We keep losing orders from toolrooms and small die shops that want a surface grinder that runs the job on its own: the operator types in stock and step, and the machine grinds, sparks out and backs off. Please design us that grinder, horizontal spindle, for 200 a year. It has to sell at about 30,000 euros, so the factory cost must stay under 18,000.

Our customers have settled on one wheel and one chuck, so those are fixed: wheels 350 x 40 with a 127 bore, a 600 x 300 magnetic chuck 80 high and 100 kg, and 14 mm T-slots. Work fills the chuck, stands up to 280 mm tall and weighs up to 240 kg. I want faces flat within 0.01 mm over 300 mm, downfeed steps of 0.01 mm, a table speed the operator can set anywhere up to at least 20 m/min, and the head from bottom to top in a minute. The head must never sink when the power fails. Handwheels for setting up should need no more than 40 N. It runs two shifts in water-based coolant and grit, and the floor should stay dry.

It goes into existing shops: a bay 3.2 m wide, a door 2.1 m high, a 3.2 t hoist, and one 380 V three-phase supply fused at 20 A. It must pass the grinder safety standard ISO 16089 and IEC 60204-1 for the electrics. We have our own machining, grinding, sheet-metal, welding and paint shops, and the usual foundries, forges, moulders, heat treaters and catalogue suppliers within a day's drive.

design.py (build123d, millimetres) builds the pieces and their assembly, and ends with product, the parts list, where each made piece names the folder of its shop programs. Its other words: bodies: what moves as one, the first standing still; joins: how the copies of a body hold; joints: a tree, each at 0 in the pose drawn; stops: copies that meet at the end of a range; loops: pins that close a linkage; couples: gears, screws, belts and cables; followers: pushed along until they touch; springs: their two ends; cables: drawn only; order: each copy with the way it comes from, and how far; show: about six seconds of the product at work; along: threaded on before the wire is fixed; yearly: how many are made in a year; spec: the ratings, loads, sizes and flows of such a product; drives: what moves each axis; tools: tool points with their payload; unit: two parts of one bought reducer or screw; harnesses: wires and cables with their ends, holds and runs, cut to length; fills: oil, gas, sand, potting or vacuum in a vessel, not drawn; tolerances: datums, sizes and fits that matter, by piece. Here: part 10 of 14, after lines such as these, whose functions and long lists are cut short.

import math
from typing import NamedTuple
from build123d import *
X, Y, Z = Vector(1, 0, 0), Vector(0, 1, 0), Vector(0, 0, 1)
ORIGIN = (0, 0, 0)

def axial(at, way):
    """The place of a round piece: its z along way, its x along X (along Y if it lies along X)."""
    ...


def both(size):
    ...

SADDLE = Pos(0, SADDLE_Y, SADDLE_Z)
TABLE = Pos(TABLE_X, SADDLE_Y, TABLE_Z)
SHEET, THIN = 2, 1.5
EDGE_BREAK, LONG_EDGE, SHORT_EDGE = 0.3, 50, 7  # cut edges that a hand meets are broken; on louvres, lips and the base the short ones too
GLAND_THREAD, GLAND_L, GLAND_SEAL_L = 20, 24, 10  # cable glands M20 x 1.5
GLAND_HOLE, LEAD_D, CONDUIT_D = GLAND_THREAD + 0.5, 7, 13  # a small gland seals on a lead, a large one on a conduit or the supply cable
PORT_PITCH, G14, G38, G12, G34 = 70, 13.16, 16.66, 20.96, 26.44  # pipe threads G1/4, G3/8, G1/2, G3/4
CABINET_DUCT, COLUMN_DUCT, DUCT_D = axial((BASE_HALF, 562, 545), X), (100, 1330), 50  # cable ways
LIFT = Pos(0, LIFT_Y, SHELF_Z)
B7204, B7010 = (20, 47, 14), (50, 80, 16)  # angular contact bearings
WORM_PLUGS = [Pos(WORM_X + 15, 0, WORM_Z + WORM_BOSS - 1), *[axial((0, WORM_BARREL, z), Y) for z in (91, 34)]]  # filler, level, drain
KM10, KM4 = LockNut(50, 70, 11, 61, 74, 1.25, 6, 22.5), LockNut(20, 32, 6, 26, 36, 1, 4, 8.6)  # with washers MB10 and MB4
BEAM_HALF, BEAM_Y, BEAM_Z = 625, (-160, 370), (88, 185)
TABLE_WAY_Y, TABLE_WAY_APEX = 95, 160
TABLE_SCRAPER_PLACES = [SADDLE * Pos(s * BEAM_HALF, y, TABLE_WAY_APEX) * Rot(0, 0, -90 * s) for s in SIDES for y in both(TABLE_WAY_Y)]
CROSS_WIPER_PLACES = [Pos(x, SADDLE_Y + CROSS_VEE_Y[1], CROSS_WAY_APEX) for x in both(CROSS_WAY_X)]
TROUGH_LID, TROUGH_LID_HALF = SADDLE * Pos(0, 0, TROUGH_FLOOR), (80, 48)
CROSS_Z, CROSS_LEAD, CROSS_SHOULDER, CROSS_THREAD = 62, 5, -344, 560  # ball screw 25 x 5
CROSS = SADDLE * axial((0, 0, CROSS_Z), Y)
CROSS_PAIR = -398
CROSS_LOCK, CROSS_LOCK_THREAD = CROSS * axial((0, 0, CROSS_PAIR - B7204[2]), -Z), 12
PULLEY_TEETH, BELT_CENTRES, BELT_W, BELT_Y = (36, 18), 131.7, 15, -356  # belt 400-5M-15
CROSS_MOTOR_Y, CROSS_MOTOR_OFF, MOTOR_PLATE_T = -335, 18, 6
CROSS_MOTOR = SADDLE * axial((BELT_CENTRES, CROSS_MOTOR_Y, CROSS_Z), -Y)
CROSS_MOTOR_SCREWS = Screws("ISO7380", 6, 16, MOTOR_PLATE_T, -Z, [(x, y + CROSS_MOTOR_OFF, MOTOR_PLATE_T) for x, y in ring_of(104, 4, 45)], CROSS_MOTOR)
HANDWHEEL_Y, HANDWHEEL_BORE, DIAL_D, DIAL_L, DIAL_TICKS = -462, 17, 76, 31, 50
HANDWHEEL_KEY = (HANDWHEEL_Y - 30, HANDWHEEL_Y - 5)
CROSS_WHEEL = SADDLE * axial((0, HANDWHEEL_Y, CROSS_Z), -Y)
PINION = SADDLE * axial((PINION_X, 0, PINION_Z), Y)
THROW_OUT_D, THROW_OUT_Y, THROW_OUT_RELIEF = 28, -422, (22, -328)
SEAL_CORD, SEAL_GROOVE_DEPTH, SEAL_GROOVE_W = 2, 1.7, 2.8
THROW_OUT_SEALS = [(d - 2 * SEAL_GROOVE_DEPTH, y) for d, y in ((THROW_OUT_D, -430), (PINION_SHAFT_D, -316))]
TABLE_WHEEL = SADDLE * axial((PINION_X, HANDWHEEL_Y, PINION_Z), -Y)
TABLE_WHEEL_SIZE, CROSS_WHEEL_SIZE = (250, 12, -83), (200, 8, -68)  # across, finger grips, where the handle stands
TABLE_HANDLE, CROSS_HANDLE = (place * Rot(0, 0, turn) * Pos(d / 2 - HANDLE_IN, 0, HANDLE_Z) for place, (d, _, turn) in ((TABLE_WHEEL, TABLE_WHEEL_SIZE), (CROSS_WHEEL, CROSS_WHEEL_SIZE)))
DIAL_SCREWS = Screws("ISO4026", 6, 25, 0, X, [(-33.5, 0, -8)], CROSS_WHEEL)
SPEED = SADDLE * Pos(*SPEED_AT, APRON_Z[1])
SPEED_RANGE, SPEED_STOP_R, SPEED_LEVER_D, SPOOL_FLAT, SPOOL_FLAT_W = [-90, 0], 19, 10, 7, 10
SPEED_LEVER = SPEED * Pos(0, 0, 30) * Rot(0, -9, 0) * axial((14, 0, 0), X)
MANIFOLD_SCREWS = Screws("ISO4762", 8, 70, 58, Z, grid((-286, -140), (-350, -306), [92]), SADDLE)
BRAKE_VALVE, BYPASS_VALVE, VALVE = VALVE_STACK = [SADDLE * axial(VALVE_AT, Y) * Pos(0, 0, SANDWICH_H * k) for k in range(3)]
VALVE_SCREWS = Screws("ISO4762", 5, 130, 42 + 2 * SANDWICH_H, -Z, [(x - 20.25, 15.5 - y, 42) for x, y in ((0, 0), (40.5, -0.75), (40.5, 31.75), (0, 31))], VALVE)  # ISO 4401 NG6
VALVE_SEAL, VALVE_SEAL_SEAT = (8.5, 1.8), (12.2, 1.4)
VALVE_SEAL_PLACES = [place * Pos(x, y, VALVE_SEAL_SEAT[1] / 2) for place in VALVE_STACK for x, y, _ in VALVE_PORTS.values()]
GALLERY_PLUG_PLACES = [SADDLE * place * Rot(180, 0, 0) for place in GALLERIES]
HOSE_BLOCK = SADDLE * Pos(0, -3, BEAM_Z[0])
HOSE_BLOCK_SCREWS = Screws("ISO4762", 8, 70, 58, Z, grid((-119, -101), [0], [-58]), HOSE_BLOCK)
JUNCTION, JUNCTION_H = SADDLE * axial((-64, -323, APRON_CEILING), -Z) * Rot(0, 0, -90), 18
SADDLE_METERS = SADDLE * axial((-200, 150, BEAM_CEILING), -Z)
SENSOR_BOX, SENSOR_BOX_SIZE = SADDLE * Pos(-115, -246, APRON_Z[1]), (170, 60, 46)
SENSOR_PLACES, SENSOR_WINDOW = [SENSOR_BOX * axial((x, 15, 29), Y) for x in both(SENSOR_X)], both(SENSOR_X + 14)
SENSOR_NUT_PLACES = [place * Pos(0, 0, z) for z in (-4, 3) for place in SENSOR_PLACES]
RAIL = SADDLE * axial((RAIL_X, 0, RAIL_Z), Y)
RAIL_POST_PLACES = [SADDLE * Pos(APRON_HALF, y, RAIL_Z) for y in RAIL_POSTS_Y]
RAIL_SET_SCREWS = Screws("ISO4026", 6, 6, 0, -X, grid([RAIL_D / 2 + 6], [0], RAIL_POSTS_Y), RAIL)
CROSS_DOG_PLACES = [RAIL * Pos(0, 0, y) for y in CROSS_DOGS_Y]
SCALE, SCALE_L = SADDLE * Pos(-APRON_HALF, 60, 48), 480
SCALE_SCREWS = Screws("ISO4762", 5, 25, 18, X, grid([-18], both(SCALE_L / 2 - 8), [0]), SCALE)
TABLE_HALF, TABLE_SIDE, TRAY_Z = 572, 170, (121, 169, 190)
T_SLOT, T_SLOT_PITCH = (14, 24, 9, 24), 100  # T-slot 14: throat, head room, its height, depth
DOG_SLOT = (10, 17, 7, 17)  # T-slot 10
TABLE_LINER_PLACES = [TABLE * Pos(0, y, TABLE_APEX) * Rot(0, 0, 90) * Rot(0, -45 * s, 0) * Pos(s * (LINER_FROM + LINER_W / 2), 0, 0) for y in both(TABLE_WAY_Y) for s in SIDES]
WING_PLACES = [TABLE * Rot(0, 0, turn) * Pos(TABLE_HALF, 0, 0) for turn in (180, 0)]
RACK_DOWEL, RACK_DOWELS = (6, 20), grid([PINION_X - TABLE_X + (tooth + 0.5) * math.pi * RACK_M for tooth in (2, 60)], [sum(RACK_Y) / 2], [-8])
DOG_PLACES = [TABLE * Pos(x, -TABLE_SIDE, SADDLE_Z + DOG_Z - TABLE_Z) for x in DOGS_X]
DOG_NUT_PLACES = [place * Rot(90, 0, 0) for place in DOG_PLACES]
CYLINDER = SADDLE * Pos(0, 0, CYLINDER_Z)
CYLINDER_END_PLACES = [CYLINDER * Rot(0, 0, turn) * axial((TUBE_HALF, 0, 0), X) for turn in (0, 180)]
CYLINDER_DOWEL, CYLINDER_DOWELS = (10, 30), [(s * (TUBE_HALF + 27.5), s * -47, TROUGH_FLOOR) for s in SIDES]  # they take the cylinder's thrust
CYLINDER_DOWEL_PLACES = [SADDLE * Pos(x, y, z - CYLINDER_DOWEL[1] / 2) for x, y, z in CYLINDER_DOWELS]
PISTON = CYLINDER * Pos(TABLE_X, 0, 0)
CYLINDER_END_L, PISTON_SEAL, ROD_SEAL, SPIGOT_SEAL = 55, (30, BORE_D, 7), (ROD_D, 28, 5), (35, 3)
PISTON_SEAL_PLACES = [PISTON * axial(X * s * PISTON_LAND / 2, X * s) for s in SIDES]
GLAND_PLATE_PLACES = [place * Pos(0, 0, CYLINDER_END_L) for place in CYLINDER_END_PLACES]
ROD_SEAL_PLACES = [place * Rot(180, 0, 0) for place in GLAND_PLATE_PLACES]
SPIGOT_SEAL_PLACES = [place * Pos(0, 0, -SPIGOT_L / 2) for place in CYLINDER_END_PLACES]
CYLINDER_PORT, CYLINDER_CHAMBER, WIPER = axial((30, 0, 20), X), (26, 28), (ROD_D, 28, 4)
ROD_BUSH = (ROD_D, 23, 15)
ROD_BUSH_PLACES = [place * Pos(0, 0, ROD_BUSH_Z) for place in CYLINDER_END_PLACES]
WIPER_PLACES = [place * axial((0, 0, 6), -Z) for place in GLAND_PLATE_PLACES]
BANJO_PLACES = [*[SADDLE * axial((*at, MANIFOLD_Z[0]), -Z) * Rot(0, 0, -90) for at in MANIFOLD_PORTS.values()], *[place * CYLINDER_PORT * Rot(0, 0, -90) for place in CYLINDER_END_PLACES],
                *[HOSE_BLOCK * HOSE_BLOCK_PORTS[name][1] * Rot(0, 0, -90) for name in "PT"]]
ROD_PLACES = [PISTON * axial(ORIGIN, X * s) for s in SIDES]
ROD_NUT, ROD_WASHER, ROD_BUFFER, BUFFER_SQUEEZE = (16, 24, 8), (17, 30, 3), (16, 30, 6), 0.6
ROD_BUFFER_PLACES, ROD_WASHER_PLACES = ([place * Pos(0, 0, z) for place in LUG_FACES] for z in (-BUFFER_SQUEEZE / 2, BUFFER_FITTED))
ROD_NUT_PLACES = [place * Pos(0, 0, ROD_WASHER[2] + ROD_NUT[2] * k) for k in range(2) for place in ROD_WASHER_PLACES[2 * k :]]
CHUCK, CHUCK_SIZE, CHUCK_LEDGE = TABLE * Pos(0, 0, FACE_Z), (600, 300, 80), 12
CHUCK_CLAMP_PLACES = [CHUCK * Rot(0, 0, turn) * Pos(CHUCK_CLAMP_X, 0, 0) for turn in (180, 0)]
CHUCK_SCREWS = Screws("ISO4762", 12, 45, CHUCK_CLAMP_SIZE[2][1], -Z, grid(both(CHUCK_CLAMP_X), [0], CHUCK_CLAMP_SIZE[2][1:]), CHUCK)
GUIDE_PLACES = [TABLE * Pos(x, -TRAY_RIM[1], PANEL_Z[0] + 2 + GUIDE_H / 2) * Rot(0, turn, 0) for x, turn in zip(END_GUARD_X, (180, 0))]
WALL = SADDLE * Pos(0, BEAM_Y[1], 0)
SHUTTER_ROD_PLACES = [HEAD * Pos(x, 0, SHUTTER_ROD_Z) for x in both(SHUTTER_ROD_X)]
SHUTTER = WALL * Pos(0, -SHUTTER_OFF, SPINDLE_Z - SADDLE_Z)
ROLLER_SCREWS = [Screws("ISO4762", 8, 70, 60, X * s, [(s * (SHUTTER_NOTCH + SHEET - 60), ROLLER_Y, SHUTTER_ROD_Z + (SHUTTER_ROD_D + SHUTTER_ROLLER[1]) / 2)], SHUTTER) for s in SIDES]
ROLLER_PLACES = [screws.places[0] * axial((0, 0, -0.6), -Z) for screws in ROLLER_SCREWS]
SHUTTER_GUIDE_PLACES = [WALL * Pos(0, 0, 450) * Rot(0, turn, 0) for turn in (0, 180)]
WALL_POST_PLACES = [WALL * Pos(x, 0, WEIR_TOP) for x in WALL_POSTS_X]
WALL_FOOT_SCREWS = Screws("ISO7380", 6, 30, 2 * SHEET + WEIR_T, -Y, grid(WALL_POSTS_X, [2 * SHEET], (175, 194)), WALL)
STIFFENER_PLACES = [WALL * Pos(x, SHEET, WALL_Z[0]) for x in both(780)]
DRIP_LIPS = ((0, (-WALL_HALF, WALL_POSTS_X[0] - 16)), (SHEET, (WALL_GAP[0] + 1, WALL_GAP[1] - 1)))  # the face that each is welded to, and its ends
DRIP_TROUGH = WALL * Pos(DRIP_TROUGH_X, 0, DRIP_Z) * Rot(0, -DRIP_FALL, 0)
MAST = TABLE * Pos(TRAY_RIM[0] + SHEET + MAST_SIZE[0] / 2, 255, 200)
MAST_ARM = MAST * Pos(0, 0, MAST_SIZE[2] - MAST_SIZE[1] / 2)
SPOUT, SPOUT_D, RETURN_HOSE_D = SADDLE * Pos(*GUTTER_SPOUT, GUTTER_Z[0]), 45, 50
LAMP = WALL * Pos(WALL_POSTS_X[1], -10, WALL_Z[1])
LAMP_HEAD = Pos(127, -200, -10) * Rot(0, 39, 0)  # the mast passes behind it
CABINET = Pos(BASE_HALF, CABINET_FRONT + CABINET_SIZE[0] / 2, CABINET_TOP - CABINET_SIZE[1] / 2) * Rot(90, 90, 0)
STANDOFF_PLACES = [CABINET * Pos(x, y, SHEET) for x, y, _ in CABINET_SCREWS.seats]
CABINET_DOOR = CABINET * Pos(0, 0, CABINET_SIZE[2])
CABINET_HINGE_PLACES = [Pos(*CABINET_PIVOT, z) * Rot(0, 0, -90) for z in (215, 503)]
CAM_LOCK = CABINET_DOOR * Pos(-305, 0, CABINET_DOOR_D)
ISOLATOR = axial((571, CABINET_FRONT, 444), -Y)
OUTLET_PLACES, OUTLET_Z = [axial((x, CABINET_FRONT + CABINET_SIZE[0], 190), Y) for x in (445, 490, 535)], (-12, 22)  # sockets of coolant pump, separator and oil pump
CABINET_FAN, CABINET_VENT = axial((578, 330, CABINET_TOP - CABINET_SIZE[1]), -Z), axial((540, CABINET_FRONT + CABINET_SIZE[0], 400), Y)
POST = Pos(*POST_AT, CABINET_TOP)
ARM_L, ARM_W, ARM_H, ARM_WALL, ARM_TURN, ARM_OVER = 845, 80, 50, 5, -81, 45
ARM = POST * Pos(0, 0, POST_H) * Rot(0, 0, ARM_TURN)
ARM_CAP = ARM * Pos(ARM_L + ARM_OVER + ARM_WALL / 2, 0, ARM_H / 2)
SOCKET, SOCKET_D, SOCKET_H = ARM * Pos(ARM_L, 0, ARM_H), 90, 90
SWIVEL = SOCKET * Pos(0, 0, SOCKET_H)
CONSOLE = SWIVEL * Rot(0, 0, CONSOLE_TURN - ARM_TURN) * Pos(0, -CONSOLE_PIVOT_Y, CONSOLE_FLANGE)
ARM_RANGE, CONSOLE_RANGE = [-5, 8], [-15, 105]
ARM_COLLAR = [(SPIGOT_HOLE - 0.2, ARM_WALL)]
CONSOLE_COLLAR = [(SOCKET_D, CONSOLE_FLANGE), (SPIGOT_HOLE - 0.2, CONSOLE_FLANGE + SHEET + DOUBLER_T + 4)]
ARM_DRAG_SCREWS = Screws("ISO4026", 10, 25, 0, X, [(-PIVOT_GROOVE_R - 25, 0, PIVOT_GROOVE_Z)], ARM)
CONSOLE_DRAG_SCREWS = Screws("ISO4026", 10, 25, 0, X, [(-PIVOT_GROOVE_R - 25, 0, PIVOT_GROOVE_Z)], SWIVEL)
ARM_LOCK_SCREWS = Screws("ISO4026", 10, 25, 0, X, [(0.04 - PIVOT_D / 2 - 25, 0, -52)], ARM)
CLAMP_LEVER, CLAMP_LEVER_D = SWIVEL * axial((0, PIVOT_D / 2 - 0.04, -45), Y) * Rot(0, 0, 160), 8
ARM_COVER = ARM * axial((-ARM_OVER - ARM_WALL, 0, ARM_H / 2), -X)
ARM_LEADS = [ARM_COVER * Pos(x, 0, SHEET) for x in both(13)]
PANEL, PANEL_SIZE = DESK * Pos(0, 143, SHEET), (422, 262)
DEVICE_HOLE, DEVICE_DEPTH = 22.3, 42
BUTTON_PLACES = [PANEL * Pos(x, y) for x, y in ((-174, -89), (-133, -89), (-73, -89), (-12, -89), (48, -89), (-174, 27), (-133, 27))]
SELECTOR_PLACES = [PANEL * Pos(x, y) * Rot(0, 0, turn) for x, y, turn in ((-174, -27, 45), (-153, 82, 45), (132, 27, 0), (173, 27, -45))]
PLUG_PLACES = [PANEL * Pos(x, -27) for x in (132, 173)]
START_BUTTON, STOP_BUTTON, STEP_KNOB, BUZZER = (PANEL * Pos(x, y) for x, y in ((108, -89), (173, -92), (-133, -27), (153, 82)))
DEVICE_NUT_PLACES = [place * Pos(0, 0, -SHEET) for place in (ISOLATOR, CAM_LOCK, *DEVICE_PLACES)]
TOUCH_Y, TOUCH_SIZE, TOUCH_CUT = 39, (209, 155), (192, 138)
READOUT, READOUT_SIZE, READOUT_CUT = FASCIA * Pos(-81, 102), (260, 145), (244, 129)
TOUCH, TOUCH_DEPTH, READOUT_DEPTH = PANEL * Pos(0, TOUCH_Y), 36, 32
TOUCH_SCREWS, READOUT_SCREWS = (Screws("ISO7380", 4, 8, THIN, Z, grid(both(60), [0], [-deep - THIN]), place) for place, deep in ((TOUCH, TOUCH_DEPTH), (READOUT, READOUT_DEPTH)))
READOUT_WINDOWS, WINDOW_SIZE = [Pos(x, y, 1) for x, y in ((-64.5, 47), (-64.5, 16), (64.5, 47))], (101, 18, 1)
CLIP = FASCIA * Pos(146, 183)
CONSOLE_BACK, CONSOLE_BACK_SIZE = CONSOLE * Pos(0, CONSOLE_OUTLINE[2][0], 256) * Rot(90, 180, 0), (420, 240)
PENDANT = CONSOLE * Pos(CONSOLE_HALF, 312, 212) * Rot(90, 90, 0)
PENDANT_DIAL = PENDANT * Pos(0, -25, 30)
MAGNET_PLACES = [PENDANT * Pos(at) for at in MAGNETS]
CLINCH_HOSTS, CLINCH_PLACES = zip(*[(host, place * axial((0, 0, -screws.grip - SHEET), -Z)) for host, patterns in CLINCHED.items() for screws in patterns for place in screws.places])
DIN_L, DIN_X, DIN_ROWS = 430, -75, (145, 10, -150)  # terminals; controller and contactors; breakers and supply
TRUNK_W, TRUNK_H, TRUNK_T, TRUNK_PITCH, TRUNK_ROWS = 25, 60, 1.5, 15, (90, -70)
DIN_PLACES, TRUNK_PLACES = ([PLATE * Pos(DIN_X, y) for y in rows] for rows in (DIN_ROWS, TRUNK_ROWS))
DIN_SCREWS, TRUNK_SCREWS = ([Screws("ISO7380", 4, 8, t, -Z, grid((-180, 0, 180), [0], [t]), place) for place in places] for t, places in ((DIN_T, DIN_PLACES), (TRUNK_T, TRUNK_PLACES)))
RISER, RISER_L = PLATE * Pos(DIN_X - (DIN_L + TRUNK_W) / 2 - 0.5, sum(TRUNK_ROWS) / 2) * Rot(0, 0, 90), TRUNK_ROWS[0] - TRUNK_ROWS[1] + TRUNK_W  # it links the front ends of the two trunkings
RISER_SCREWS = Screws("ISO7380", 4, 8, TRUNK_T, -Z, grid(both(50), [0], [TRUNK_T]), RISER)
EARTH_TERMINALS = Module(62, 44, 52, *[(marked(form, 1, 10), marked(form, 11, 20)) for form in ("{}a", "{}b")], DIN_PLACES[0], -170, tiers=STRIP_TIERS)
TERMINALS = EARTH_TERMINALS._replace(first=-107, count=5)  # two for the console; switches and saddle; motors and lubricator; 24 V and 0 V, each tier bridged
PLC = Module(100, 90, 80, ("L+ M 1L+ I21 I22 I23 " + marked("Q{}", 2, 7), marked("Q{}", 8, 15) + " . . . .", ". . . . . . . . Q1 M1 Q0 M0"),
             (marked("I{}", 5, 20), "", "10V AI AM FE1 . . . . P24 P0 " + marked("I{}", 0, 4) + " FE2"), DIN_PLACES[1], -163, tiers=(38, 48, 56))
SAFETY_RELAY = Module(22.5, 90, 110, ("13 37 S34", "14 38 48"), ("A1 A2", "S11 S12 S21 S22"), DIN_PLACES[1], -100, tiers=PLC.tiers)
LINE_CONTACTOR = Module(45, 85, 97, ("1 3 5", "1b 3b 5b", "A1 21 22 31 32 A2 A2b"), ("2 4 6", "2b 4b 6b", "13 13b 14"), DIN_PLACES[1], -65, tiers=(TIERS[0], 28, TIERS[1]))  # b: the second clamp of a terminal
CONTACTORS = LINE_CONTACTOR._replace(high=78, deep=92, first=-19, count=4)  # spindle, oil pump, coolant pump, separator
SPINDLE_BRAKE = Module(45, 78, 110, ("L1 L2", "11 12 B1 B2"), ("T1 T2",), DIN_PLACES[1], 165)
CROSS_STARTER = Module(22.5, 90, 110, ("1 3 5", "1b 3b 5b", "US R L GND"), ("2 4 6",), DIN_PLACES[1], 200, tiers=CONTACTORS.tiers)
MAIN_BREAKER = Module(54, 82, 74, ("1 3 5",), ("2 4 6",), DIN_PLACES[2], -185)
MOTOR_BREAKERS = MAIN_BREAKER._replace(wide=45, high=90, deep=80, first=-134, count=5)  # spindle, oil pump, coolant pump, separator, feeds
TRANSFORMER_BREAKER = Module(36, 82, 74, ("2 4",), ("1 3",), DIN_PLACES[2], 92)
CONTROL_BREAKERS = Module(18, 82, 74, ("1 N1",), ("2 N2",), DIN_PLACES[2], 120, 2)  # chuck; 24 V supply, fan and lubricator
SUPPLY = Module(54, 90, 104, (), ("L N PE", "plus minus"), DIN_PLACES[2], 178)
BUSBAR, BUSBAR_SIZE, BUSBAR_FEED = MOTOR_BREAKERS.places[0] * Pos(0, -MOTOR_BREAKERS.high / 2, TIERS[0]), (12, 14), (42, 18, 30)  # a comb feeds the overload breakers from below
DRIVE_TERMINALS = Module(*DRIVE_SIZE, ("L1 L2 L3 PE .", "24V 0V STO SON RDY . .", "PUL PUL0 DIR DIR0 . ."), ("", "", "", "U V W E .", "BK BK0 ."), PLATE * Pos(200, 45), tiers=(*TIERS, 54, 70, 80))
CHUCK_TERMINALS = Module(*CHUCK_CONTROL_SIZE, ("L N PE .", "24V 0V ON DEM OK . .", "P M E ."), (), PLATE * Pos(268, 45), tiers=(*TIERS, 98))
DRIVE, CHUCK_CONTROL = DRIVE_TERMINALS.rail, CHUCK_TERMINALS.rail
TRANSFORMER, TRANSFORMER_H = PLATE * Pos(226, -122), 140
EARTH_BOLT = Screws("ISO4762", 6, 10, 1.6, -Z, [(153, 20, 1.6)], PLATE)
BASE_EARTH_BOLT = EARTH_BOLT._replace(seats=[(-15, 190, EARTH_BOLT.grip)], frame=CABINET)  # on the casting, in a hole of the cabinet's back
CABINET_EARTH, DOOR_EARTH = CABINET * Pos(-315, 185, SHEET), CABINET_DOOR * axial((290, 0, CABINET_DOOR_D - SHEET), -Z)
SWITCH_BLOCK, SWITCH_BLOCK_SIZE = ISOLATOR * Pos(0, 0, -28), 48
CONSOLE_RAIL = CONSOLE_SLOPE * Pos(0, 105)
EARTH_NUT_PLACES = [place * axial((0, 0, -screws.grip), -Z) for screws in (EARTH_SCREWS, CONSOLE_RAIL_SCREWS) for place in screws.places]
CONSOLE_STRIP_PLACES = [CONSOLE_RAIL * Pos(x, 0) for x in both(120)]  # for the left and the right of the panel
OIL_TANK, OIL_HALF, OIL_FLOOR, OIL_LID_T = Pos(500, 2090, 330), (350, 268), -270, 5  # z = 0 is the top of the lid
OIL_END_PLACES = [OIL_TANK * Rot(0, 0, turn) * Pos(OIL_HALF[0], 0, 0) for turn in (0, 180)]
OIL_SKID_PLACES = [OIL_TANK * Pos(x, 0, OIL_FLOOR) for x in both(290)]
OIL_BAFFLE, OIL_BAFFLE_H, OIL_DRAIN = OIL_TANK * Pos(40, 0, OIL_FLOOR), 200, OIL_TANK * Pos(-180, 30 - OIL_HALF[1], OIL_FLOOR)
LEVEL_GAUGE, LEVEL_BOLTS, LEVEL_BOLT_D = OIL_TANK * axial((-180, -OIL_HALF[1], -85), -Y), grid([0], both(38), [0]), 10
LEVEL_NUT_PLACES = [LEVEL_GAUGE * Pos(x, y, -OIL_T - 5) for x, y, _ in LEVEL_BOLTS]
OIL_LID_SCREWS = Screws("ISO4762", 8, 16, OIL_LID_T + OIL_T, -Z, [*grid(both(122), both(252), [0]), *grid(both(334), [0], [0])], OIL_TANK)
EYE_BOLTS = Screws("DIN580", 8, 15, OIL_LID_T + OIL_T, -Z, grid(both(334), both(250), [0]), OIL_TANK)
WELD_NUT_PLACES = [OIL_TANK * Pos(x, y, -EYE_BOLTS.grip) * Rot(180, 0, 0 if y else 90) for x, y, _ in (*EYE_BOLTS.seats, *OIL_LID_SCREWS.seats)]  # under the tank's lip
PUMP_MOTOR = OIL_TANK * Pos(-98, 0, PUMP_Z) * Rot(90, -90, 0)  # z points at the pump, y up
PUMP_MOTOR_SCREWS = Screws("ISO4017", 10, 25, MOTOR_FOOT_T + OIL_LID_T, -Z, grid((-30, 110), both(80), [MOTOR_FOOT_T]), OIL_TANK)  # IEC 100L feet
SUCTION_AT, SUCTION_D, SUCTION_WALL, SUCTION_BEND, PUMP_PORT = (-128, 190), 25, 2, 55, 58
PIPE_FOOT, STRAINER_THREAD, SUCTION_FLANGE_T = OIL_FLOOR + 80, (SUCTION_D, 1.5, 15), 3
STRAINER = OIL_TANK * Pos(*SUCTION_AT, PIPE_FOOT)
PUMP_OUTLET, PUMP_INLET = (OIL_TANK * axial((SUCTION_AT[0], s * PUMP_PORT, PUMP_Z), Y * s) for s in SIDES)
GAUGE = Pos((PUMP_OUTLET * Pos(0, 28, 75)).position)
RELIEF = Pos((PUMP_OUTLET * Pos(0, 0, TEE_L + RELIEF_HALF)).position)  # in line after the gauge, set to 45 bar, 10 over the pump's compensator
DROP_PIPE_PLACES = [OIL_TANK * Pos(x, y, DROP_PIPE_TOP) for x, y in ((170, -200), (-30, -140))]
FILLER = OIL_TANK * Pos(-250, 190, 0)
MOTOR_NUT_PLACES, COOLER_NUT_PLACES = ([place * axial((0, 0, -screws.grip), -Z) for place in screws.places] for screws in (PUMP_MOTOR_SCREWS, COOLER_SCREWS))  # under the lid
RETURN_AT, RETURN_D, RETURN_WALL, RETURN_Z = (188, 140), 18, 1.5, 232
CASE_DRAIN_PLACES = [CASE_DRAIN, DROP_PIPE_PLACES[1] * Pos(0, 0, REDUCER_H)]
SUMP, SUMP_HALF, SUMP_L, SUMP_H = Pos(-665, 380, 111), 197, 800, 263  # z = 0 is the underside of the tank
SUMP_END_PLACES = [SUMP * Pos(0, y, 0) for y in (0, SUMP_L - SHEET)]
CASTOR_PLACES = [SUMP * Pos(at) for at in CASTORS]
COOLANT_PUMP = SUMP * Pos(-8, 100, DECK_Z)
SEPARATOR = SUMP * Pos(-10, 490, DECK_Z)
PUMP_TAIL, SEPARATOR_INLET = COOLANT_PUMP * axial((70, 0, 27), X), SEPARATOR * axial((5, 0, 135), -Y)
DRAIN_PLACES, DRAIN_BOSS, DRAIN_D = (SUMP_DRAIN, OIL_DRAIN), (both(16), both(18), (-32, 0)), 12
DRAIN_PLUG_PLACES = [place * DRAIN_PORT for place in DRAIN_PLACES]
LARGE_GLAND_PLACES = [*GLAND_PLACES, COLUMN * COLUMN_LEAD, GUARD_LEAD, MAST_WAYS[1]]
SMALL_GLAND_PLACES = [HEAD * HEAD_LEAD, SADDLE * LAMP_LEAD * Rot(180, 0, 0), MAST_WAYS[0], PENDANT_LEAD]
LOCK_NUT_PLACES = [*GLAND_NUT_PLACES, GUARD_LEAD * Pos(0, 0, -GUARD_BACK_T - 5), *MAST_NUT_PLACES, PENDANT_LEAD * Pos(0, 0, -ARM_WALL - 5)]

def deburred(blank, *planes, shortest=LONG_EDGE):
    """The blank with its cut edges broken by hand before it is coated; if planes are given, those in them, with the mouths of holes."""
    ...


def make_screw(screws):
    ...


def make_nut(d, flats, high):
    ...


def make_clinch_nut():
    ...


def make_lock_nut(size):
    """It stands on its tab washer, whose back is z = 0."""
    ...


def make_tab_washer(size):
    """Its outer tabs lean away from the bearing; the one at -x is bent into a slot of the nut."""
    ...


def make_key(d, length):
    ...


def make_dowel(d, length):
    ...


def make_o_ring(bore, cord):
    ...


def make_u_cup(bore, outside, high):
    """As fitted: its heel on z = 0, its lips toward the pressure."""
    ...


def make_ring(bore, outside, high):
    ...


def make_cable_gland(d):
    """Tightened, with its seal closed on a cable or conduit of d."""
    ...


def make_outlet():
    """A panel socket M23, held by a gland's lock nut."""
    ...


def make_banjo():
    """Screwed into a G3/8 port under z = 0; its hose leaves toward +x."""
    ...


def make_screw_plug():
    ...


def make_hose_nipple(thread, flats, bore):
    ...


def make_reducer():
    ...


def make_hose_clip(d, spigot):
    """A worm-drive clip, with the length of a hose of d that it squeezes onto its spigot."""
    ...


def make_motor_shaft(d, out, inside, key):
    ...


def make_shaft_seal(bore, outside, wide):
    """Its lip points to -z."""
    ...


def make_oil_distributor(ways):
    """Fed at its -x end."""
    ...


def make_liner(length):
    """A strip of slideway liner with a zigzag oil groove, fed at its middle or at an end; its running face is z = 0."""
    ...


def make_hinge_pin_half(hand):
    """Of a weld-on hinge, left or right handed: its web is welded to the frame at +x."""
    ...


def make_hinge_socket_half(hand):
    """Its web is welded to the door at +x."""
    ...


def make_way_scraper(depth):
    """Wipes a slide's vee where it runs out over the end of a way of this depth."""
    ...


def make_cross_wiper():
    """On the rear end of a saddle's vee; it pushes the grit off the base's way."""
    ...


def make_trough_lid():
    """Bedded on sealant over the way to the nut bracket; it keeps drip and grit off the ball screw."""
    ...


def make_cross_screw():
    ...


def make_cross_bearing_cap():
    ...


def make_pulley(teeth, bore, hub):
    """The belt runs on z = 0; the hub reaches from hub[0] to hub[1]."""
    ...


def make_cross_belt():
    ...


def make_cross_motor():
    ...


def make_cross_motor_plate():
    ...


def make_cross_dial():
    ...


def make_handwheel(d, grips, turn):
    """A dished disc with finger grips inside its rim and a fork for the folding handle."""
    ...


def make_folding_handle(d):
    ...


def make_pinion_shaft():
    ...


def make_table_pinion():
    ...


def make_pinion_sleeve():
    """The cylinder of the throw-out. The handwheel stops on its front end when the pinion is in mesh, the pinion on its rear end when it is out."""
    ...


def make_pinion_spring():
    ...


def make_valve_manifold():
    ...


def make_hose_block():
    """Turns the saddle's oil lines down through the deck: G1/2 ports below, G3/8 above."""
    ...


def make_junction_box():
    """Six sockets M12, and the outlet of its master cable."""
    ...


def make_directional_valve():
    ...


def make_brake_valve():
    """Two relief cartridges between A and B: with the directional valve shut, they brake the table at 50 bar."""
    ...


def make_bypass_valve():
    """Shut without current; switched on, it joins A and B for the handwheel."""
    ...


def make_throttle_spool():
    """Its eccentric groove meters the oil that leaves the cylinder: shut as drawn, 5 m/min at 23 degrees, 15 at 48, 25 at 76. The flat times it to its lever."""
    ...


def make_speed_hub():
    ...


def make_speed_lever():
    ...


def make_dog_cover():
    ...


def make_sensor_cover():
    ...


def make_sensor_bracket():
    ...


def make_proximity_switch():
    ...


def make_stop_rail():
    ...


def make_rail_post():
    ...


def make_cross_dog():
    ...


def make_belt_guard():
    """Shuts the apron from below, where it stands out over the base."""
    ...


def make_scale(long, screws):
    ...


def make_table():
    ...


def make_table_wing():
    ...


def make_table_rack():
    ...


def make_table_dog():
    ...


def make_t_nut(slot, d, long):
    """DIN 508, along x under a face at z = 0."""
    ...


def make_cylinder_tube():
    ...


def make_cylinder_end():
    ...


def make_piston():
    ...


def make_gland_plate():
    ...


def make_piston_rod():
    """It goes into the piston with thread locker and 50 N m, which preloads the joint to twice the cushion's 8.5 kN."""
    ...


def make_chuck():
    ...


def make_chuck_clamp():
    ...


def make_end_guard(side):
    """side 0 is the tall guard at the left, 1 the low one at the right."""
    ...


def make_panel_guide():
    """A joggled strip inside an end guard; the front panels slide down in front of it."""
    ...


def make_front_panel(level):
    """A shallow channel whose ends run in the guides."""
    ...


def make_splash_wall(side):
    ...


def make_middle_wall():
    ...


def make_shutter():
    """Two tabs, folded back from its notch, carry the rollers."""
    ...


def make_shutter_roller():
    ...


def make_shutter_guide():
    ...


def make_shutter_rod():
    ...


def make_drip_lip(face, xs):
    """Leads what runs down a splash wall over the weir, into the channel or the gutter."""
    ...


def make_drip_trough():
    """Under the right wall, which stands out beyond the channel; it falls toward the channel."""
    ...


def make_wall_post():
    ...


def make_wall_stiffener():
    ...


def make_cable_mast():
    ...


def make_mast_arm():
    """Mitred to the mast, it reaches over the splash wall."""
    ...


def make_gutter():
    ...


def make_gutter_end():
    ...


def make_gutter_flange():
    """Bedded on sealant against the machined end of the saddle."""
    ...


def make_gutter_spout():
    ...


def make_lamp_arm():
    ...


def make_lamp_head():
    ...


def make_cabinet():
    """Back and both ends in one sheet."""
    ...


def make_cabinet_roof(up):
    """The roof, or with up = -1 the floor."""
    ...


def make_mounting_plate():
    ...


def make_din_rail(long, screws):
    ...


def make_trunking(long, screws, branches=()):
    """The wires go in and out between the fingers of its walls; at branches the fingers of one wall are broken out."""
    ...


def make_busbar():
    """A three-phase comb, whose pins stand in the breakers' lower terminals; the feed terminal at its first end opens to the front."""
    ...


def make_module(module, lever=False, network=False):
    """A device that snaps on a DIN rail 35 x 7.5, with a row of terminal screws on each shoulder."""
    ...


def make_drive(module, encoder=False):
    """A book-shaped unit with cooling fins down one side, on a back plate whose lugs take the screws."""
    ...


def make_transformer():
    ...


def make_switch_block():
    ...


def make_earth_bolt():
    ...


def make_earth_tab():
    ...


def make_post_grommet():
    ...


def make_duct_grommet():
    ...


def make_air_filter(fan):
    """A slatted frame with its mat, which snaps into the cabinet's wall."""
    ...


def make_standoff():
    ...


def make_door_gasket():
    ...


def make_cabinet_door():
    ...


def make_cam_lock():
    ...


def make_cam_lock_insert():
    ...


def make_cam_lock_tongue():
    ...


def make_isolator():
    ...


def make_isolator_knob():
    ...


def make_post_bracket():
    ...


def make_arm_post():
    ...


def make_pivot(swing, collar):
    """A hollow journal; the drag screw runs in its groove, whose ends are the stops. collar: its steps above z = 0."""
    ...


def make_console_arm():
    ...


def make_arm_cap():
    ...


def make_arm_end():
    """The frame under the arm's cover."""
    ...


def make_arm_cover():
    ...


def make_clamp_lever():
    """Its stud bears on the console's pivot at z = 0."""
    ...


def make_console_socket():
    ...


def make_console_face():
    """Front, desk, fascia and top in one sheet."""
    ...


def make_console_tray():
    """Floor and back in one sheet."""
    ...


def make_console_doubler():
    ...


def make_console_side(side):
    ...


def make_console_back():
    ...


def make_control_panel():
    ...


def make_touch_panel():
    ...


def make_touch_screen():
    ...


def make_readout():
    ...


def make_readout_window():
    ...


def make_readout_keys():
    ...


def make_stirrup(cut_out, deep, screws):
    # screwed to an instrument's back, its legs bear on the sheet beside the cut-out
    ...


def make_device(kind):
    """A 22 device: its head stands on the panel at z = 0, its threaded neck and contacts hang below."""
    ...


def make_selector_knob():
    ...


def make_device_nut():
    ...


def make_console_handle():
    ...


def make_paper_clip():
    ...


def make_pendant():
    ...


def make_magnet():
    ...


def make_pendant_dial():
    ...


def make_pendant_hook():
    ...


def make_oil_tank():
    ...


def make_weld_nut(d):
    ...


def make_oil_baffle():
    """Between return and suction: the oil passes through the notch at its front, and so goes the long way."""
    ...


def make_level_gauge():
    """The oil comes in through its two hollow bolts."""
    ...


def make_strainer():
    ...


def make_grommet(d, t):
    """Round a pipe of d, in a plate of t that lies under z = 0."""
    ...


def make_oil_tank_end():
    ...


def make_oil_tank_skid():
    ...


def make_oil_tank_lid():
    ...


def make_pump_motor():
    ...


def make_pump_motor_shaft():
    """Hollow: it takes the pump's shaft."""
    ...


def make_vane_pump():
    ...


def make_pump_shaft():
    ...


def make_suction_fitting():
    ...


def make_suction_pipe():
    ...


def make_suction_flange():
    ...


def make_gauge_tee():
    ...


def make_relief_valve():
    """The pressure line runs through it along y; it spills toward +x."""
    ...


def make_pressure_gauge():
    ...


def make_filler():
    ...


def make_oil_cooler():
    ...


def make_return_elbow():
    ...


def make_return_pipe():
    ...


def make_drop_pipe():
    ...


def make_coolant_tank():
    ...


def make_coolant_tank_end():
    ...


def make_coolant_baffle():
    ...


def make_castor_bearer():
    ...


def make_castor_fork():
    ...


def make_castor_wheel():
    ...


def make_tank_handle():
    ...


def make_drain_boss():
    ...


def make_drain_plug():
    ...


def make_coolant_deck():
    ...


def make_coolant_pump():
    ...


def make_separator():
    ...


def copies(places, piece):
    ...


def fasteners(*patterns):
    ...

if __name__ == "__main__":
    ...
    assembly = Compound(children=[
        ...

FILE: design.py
        *copies(CROSS_WIPER_PLACES, make_cross_wiper()),  # Cross way wiper
        TROUGH_LID * make_trough_lid(),  # Trough lid-1
        CROSS * make_cross_bearing_cap(),  # Cross bearing cap-1
        CROSS_MOTOR * make_cross_motor_plate(),  # Cross motor plate-1
        CROSS_MOTOR * make_cross_motor(),  # Cross motor-1
        *fasteners(CROSS_MOTOR_SCREWS),  # Cross motor screw
        SADDLE * deburred(make_belt_guard()),  # Belt guard-1
        CROSS * Pos(0, 0, BELT_Y) * make_cross_belt(),  # Cross belt-1
        PINION * make_pinion_sleeve(),  # Pinion sleeve-1
        PINION * Pos(0, 0, THROW_OUT_Y) * make_pinion_spring(),  # Pinion spring-1
        SADDLE * make_valve_manifold(),  # Valve manifold-1
        *fasteners(MANIFOLD_SCREWS, HOSE_BLOCK_SCREWS, *ROLLER_SCREWS),  # Cap screw M8x70
        HOSE_BLOCK * make_hose_block(),  # Hose block-1
        BRAKE_VALVE * make_brake_valve(),  # Brake valve-1
        BYPASS_VALVE * make_bypass_valve(),  # Bypass valve-1
        VALVE * make_directional_valve(),  # Directional valve-1
        *fasteners(VALVE_SCREWS),  # Directional valve screw
        *copies(VALVE_SEAL_PLACES, make_o_ring(*VALVE_SEAL)),  # Valve O-ring
        *copies([*[LIFT * place for place in WORM_PLUGS], *GALLERY_PLUG_PLACES], make_screw_plug()),  # Screw plug
        *copies(BANJO_PLACES, make_banjo()),  # Banjo fitting
        JUNCTION * make_junction_box(),  # Junction box-1
        SADDLE_METERS * make_oil_distributor(6),  # Saddle oil distributor-1
        SADDLE * deburred(make_dog_cover()),  # Dog cover-1
        *copies(TABLE_SCRAPER_PLACES, make_way_scraper(BEAM_Z[1] - TABLE_WAY_APEX)),  # Table way scraper
        SENSOR_BOX * make_sensor_cover(),  # Sensor cover-1
        SENSOR_BOX * make_sensor_bracket(),  # Sensor bracket-1
        *copies(SENSOR_PLACES, make_proximity_switch()),  # Proximity switch
        *copies(SENSOR_NUT_PLACES, make_nut(12, 17, 4)),  # Proximity switch nut
        RAIL * make_stop_rail(),  # Stop rail-1
        *copies(RAIL_POST_PLACES, make_rail_post()),  # Rail post
        *fasteners(RAIL_SET_SCREWS),  # Rail set screw
        *copies(CROSS_DOG_PLACES, make_cross_dog()),  # Cross dog
        SCALE * make_scale(SCALE_L, SCALE_SCREWS),  # Cross scale-1
        CROSS * make_cross_screw(),  # Cross ball screw-1
        CROSS_LOCK * make_lock_nut(KM4),  # Cross lock nut-1
        CROSS_LOCK * make_tab_washer(KM4),  # Cross tab washer-1
        CROSS * Pos(0, 0, BELT_Y) * make_pulley(PULLEY_TEETH[0], 20, (CROSS_PAIR + B7204[2] - BELT_Y, CROSS_SHOULDER - BELT_Y)),  # Cross screw pulley-1
        CROSS_WHEEL * make_cross_dial(),  # Cross dial-1
        *fasteners(DIAL_SCREWS),  # Dial set screw
        CROSS_WHEEL * make_handwheel(*CROSS_WHEEL_SIZE),  # Cross handwheel-1
        *copies([place * Pos(0, 0, HANDWHEEL_KEY[0]) for place in (CROSS, PINION)], make_key(HANDWHEEL_BORE, 25)),  # Handwheel key
        CROSS_HANDLE * make_folding_handle(CROSS_WHEEL_SIZE[0]),  # Cross handle-1
        CROSS_MOTOR * make_motor_shaft(15.02, 38, 49.9, 25),  # Cross motor shaft-1
        CROSS_MOTOR * Pos(0, 0, CROSS_MOTOR_Y - BELT_Y) * make_pulley(PULLEY_TEETH[1], 15, (-13, 17)),  # Cross motor pulley-1
        PINION * make_pinion_shaft(),  # Table pinion shaft-1
        PINION * make_table_pinion(),  # Table pinion-1
        PINION * Pos(0, 0, THROW_OUT_SEALS[0][1]) * make_o_ring(THROW_OUT_SEALS[0][0], SEAL_CORD),  # Throw-out O-ring-1
        TABLE_WHEEL * make_handwheel(*TABLE_WHEEL_SIZE),  # Table handwheel-1
        TABLE_HANDLE * make_folding_handle(TABLE_WHEEL_SIZE[0]),  # Table handle-1
        SPEED * make_throttle_spool(),  # Throttle spool-1
        SPEED * make_speed_hub(),  # Speed lever hub-1
        SPEED_LEVER * make_speed_lever(),  # Speed lever-1
        # table and cylinder
        CYLINDER * axial(ORIGIN, X) * make_cylinder_tube(),  # Cylinder tube-1
        *copies(CYLINDER_END_PLACES, make_cylinder_end()),  # Cylinder end
        *copies(CYLINDER_DOWEL_PLACES, make_dowel(*CYLINDER_DOWEL)),  # Cylinder dowel
        *copies(SPIGOT_SEAL_PLACES, make_o_ring(*SPIGOT_SEAL)),  # Cylinder O-ring
        *copies(ROD_SEAL_PLACES, make_u_cup(*ROD_SEAL)),  # Rod seal
        *copies(GLAND_PLATE_PLACES, make_gland_plate()),  # Gland plate
        *copies(WIPER_PLACES, make_shaft_seal(*WIPER)),  # Rod wiper
        *copies(ROD_BUSH_PLACES, make_ring(*ROD_BUSH)),  # Rod bush
        TABLE * make_table(),  # Table-1
        *copies(TABLE_LINER_PLACES, make_liner(2 * TABLE_HALF)),  # Table way liner
        *copies(WING_PLACES, make_table_wing()),  # Table wing
        TABLE * make_table_rack(),  # Table rack-1
        *copies([SPEED * Pos(-SPEED_STOP_R, 0, -10), *[TABLE * Pos(at) for at in RACK_DOWELS]], make_dowel(*RACK_DOWEL)),  # Dowel 6x20
        *copies(DOG_PLACES, make_table_dog()),  # Table dog
        *copies(DOG_NUT_PLACES, make_t_nut(DOG_SLOT, 8, 15)),  # Dog T-nut
        PISTON * axial(ORIGIN, X) * make_piston(),  # Piston-1
        *copies(PISTON_SEAL_PLACES, make_u_cup(*PISTON_SEAL)),  # Piston seal
        *copies(ROD_PLACES, make_piston_rod()),  # Piston rod
        *copies(ROD_NUT_PLACES, make_nut(*ROD_NUT)),  # Piston rod nut
        *copies(ROD_WASHER_PLACES, make_ring(*ROD_WASHER)),  # Piston rod washer
        *copies(ROD_BUFFER_PLACES, make_ring(*ROD_BUFFER)),  # Piston rod buffer
        CHUCK * make_chuck(),  # Magnetic chuck-1
        *copies(CHUCK_CLAMP_PLACES, make_chuck_clamp()),  # Chuck clamp
        *copies(CHUCK_CLAMP_PLACES, make_t_nut(T_SLOT, 12, 22)),  # Chuck T-nut
        *fasteners(CHUCK_SCREWS),  # Chuck clamp screw
        # splash guards, gutter, lamp
        TABLE * deburred(make_end_guard(0)),  # Left end guard-1
        TABLE * deburred(make_end_guard(1)),  # Right end guard-1
        *copies(GUIDE_PLACES, make_panel_guide()),  # Panel guide
        TABLE * deburred(make_front_panel(0)),  # Lower front panel-1
        TABLE * deburred(make_front_panel(1)),  # Upper front panel-1
        WALL * deburred(make_splash_wall(0)),  # Left splash wall-1
        WALL * deburred(make_splash_wall(1)),  # Right splash wall-1
        WALL * deburred(make_middle_wall()),  # Middle splash wall-1
        SHUTTER * deburred(make_shutter()),  # Shutter-1
        *copies(ROLLER_PLACES, make_shutter_roller()),  # Shutter roller
        *copies(SHUTTER_GUIDE_PLACES, make_shutter_guide()),  # Shutter guide
        *copies(SHUTTER_ROD_PLACES, make_shutter_rod()),  # Shutter rod
        *copies(WALL_POST_PLACES, deburred(make_wall_post(), shortest=SHORT_EDGE)),  # Wall post
        *fasteners(WALL_FOOT_SCREWS),  # Wall post screw
        *copies(STIFFENER_PLACES, make_wall_stiffener()),  # Wall stiffener
        WALL * deburred(make_drip_lip(*DRIP_LIPS[0]), shortest=SHORT_EDGE),  # Left drip lip-1
        WALL * deburred(make_drip_lip(*DRIP_LIPS[1]), shortest=SHORT_EDGE),  # Middle drip lip-1
        DRIP_TROUGH * deburred(make_drip_trough(), shortest=SHORT_EDGE),  # Drip trough-1
        MAST * make_cable_mast(),  # Cable mast-1
        MAST_ARM * make_mast_arm(),  # Mast arm-1

        SADDLE * deburred(make_gutter()),  # Gutter-1
        SADDLE * make_gutter_end(),  # Gutter end-1
        SADDLE * make_gutter_flange(),  # Gutter flange-1
        SPOUT * make_gutter_spout(),  # Gutter spout-1
        *copies([SEPARATOR_INLET * Pos(0, 0, 26), SPOUT * Pos(0, 0, -22)], make_hose_clip(RETURN_HOSE_D, SPOUT_D)),  # Return hose clip
        LAMP * make_lamp_arm(),  # Lamp arm-1
        LAMP * LAMP_HEAD * make_lamp_head(),  # Lamp head-1
        # cabinet, arm and console
        CABINET * deburred(make_cabinet()),  # Cabinet-1
        CABINET * deburred(make_cabinet_roof(1)),  # Cabinet roof-1
        CABINET * deburred(make_cabinet_roof(-1)),  # Cabinet floor-1
        CABINET_DUCT * make_duct_grommet(),  # Duct grommet-1
        CABINET * make_mounting_plate(),  # Mounting plate-1
        *copies(STANDOFF_PLACES, make_standoff()),  # Plate standoff
        *copies([*DIN_PLACES, CONSOLE_RAIL], make_din_rail(DIN_L, DIN_SCREWS[0])),  # DIN rail
        *copies(TRUNK_PLACES, make_trunking(DIN_L, TRUNK_SCREWS[0])),  # Trunking
        RISER * make_trunking(RISER_L, RISER_SCREWS, both((RISER_L - TRUNK_W) / 2)),  # Riser trunking-1
        EARTH_TERMINALS.places[0] * make_module(EARTH_TERMINALS),  # Earth terminal strip-1
        *copies([*TERMINALS.places, *CONSOLE_STRIP_PLACES], make_module(TERMINALS)),  # Terminal strip
        PLC.places[0] * make_module(PLC, network=True),  # Controller-1
        SAFETY_RELAY.places[0] * make_module(SAFETY_RELAY),  # Safety relay-1
        *copies(CONTACTORS.places, make_module(CONTACTORS)),  # Contactor
        LINE_CONTACTOR.places[0] * make_module(LINE_CONTACTOR),  # Line contactor-1
        SPINDLE_BRAKE.places[0] * make_module(SPINDLE_BRAKE),  # Spindle brake-1
        CROSS_STARTER.places[0] * make_module(CROSS_STARTER),  # Cross starter-1
        MAIN_BREAKER.places[0] * make_module(MAIN_BREAKER, lever=True),  # Main breaker-1
        *copies(MOTOR_BREAKERS.places, make_module(MOTOR_BREAKERS, lever=True)),  # Overload breaker
        BUSBAR * make_busbar(),  # Busbar-1
        TRANSFORMER_BREAKER.places[0] * make_module(TRANSFORMER_BREAKER, lever=True),  # Transformer breaker-1
        *copies(CONTROL_BREAKERS.places, make_module(CONTROL_BREAKERS, lever=True)),  # Control breaker
        SUPPLY.places[0] * make_module(SUPPLY),  # Power supply-1
        DRIVE * make_drive(DRIVE_TERMINALS, encoder=True),  # Servo drive-1
        CHUCK_CONTROL * make_drive(CHUCK_TERMINALS),  # Chuck control-1
        TRANSFORMER * make_transformer(),  # Transformer-1
        *copies([*EARTH_BOLT.places, *BASE_EARTH_BOLT.places], make_earth_bolt()),  # Earth bolt
        *copies([CABINET_EARTH, DOOR_EARTH], make_earth_tab()),  # Earth tab
        *copies(CABINET_HINGE_PLACES, make_hinge_pin_half(-1)),  # Cabinet hinge pin half
        ISOLATOR * make_isolator(),  # Isolator-1
        SWITCH_BLOCK * make_switch_block(),  # Isolator switch block-1
        *copies(LARGE_GLAND_PLACES, make_cable_gland(CONDUIT_D)),  # Cable gland
        *copies(SMALL_GLAND_PLACES, make_cable_gland(LEAD_D)),  # Small cable gland
        *copies(OUTLET_PLACES, make_outlet()),  # Outlet
        *copies(LOCK_NUT_PLACES, make_nut(GLAND_THREAD, 24, 5)),  # Cable gland nut
        CABINET_FAN * make_air_filter(True),  # Cabinet fan-1
        CABINET_VENT * make_air_filter(False),  # Cabinet vent-1
        POST * make_post_bracket(),  # Post bracket-1
        POST * Rot(0, 0, ARM_TURN) * make_post_grommet(),  # Post grommet-1
        POST * make_arm_post(),  # Arm post-1
        *fasteners(ARM_DRAG_SCREWS, ARM_LOCK_SCREWS, CONSOLE_DRAG_SCREWS),  # Drag screw
        ISOLATOR * make_isolator_knob(),  # Isolator knob-1
        CABINET_DOOR * deburred(make_cabinet_door(), shortest=SHORT_EDGE),  # Cabinet door-1
        CABINET_DOOR * make_door_gasket(),  # Door gasket-1
        *copies(CABINET_HINGE_PLACES, make_hinge_socket_half(-1)),  # Cabinet hinge socket half
        CAM_LOCK * make_cam_lock(),  # Cam lock-1
        CAM_LOCK * make_cam_lock_insert(),  # Cam lock insert-1
        CAM_LOCK * make_cam_lock_tongue(),  # Cam lock tongue-1
        ARM * make_console_arm(),  # Console arm-1
        ARM_CAP * make_arm_cap(),  # Arm cap-1
        ARM_COVER * make_arm_end(),  # Arm end-1
        ARM_COVER * make_arm_cover(),  # Arm cover-1
        *copies(ARM_LEADS, make_grommet(LEAD_D, SHEET)),  # Arm grommet
        CLAMP_LEVER * make_clamp_lever(),  # Console clamp lever-1
        ARM * make_pivot(ARM_RANGE, ARM_COLLAR),  # Arm pivot-1
        SOCKET * make_console_socket(),  # Console socket-1
        CONSOLE * deburred(make_console_tray()),  # Console tray-1
        SWIVEL * make_pivot(CONSOLE_RANGE, CONSOLE_COLLAR),  # Console pivot-1
        CONSOLE * make_console_doubler(),  # Console doubler-1
        CONSOLE * deburred(make_console_face()),  # Console face-1
        CONSOLE * deburred(make_console_side(0)),  # Console left side-1
        CONSOLE * deburred(make_console_side(1)),  # Console right side-1
        CONSOLE_BACK * deburred(make_console_back()),  # Console back-1
        PANEL * deburred(make_control_panel()),  # Control panel-1
        *copies(EARTH_NUT_PLACES, make_nut(4, 7, 3.2)),  # Earth nut
        *copies(CLINCH_PLACES, make_clinch_nut()),  # Clinch nut
        TOUCH * make_touch_panel(),  # Touch panel-1
        TOUCH * make_touch_screen(),  # Touch screen-1
        TOUCH * make_stirrup(TOUCH_CUT, TOUCH_DEPTH, TOUCH_SCREWS),  # Touch panel stirrup-1
        READOUT * make_readout(),  # Readout-1
        READOUT * make_readout_keys(),  # Readout keys-1
        *copies([READOUT * place for place in READOUT_WINDOWS], make_readout_window()),  # Readout window
        READOUT * make_stirrup(READOUT_CUT, READOUT_DEPTH, READOUT_SCREWS),  # Readout stirrup-1
        *copies(BUTTON_PLACES, make_device("button")),  # Push button
        *copies(SELECTOR_PLACES, make_device("selector")),  # Selector switch
        *copies(SELECTOR_PLACES, make_selector_knob()),  # Selector knob
        *copies(PLUG_PLACES, make_device("plug")),  # Blanking plug
        START_BUTTON * make_device("button"),  # Start button-1
        STOP_BUTTON * make_device("stop"),  # Emergency stop button-1
        STOP_BUTTON * make_ring(DEVICE_HOLE, 42, 1),  # Emergency stop plate-1
        STEP_KNOB * make_device("knob"),  # Step knob-1
        BUZZER * make_device("buzzer"),  # Buzzer-1
        *copies(DEVICE_NUT_PLACES, make_device_nut()),  # Device nut
        CONSOLE * make_console_handle(),  # Console handle-1
        CLIP * make_paper_clip(),  # Paper clip-1
        PENDANT * make_pendant(),  # Pendant-1
        *copies(MAGNET_PLACES, make_magnet()),  # Pendant magnet
        PENDANT * make_pendant_hook(),  # Pendant hook-1
        PENDANT_DIAL * make_pendant_dial(),  # Pendant dial-1
        # hydraulic unit
        OIL_TANK * deburred(make_oil_tank()),  # Oil tank-1
        *copies(OIL_END_PLACES, deburred(make_oil_tank_end())),  # Oil tank end
        *copies(OIL_SKID_PLACES, deburred(make_oil_tank_skid())),  # Oil tank skid
        OIL_BAFFLE * make_oil_baffle(),  # Oil baffle-1
        LEVEL_GAUGE * make_level_gauge(),  # Oil level gauge-1
        *copies(LEVEL_NUT_PLACES, make_nut(LEVEL_BOLT_D, 16, 5)),  # Level gauge nut
        *copies(WELD_NUT_PLACES + COOLER_NUT_PLACES, make_weld_nut(OIL_LID_SCREWS.d)),  # Weld nut
        *copies(MOTOR_NUT_PLACES, make_weld_nut(PUMP_MOTOR_SCREWS.d)),  # Large weld nut
        OIL_TANK * deburred(make_oil_tank_lid()),  # Oil tank lid-1
        *copies(DROP_PIPE_PLACES, make_drop_pipe()),  # Drop pipe
        *copies(EYE_BOLTS.places, make_screw(EYE_BOLTS)),  # Eye bolt
        PUMP_MOTOR * make_pump_motor(),  # Pump motor-1
        *fasteners(PUMP_MOTOR_SCREWS),  # Pump motor bolt
        PUMP_MOTOR * make_vane_pump(),  # Vane pump-1
        *copies(CASE_DRAIN_PLACES, make_hose_nipple(G14, 19, 7)),  # Case drain nipple
        DROP_PIPE_PLACES[1] * make_reducer(),  # Case drain reducer-1
        PUMP_INLET * make_suction_fitting(),  # Suction fitting-1
        OIL_TANK * make_suction_pipe(),  # Suction pipe-1
        OIL_TANK * make_suction_flange(),  # Suction flange-1
        OIL_TANK * Pos(*SUCTION_AT, SUCTION_FLANGE_T) * make_grommet(SUCTION_D, SUCTION_FLANGE_T),  # Suction grommet-1
        STRAINER * make_strainer(),  # Suction strainer-1
        PUMP_OUTLET * make_gauge_tee(),  # Gauge tee-1
        RELIEF * make_relief_valve(),  # Relief valve-1
        GAUGE * make_pressure_gauge(),  # Pressure gauge-1
        FILLER * make_filler(),  # Filler breather-1
        OIL_TANK * make_oil_cooler(),  # Oil cooler-1
        OIL_TANK * Pos(*RETURN_AT, RETURN_Z) * make_return_elbow(),  # Return elbow-1
        OIL_TANK * Pos(*RETURN_AT, 0) * make_return_pipe(),  # Return pipe-1
        OIL_TANK * Pos(*RETURN_AT, 0) * make_grommet(RETURN_D, OIL_LID_T),  # Return grommet-1
        PUMP_MOTOR * make_pump_motor_shaft(),  # Pump motor shaft-1
        PUMP_MOTOR * make_pump_shaft(),  # Vane pump rotor-1
        # coolant set
        SUMP * deburred(make_coolant_tank()),  # Coolant tank-1
        *copies(SUMP_END_PLACES, deburred(make_coolant_tank_end())),  # Coolant tank end
        SUMP * Pos(0, SUMP_L / 2, 0) * make_coolant_baffle(),  # Coolant baffle-1
        *copies(CASTOR_PLACES, make_castor_bearer()),  # Castor bearer
        *copies(CASTOR_PLACES, make_castor_fork()),  # Castor fork
        *copies(CASTOR_PLACES, make_castor_wheel()),  # Castor wheel
        SUMP * Pos(0, 0, 205) * make_tank_handle(),  # Tank handle-1
        *copies(DRAIN_PLACES, make_drain_boss()),  # Drain boss
        *copies(DRAIN_PLUG_PLACES, make_drain_plug()),  # Drain plug
        SUMP * deburred(make_coolant_deck()),  # Coolant deck-1
        COOLANT_PUMP * make_coolant_pump(),  # Coolant pump-1
        SEPARATOR * make_separator(),  # Magnetic separator-1
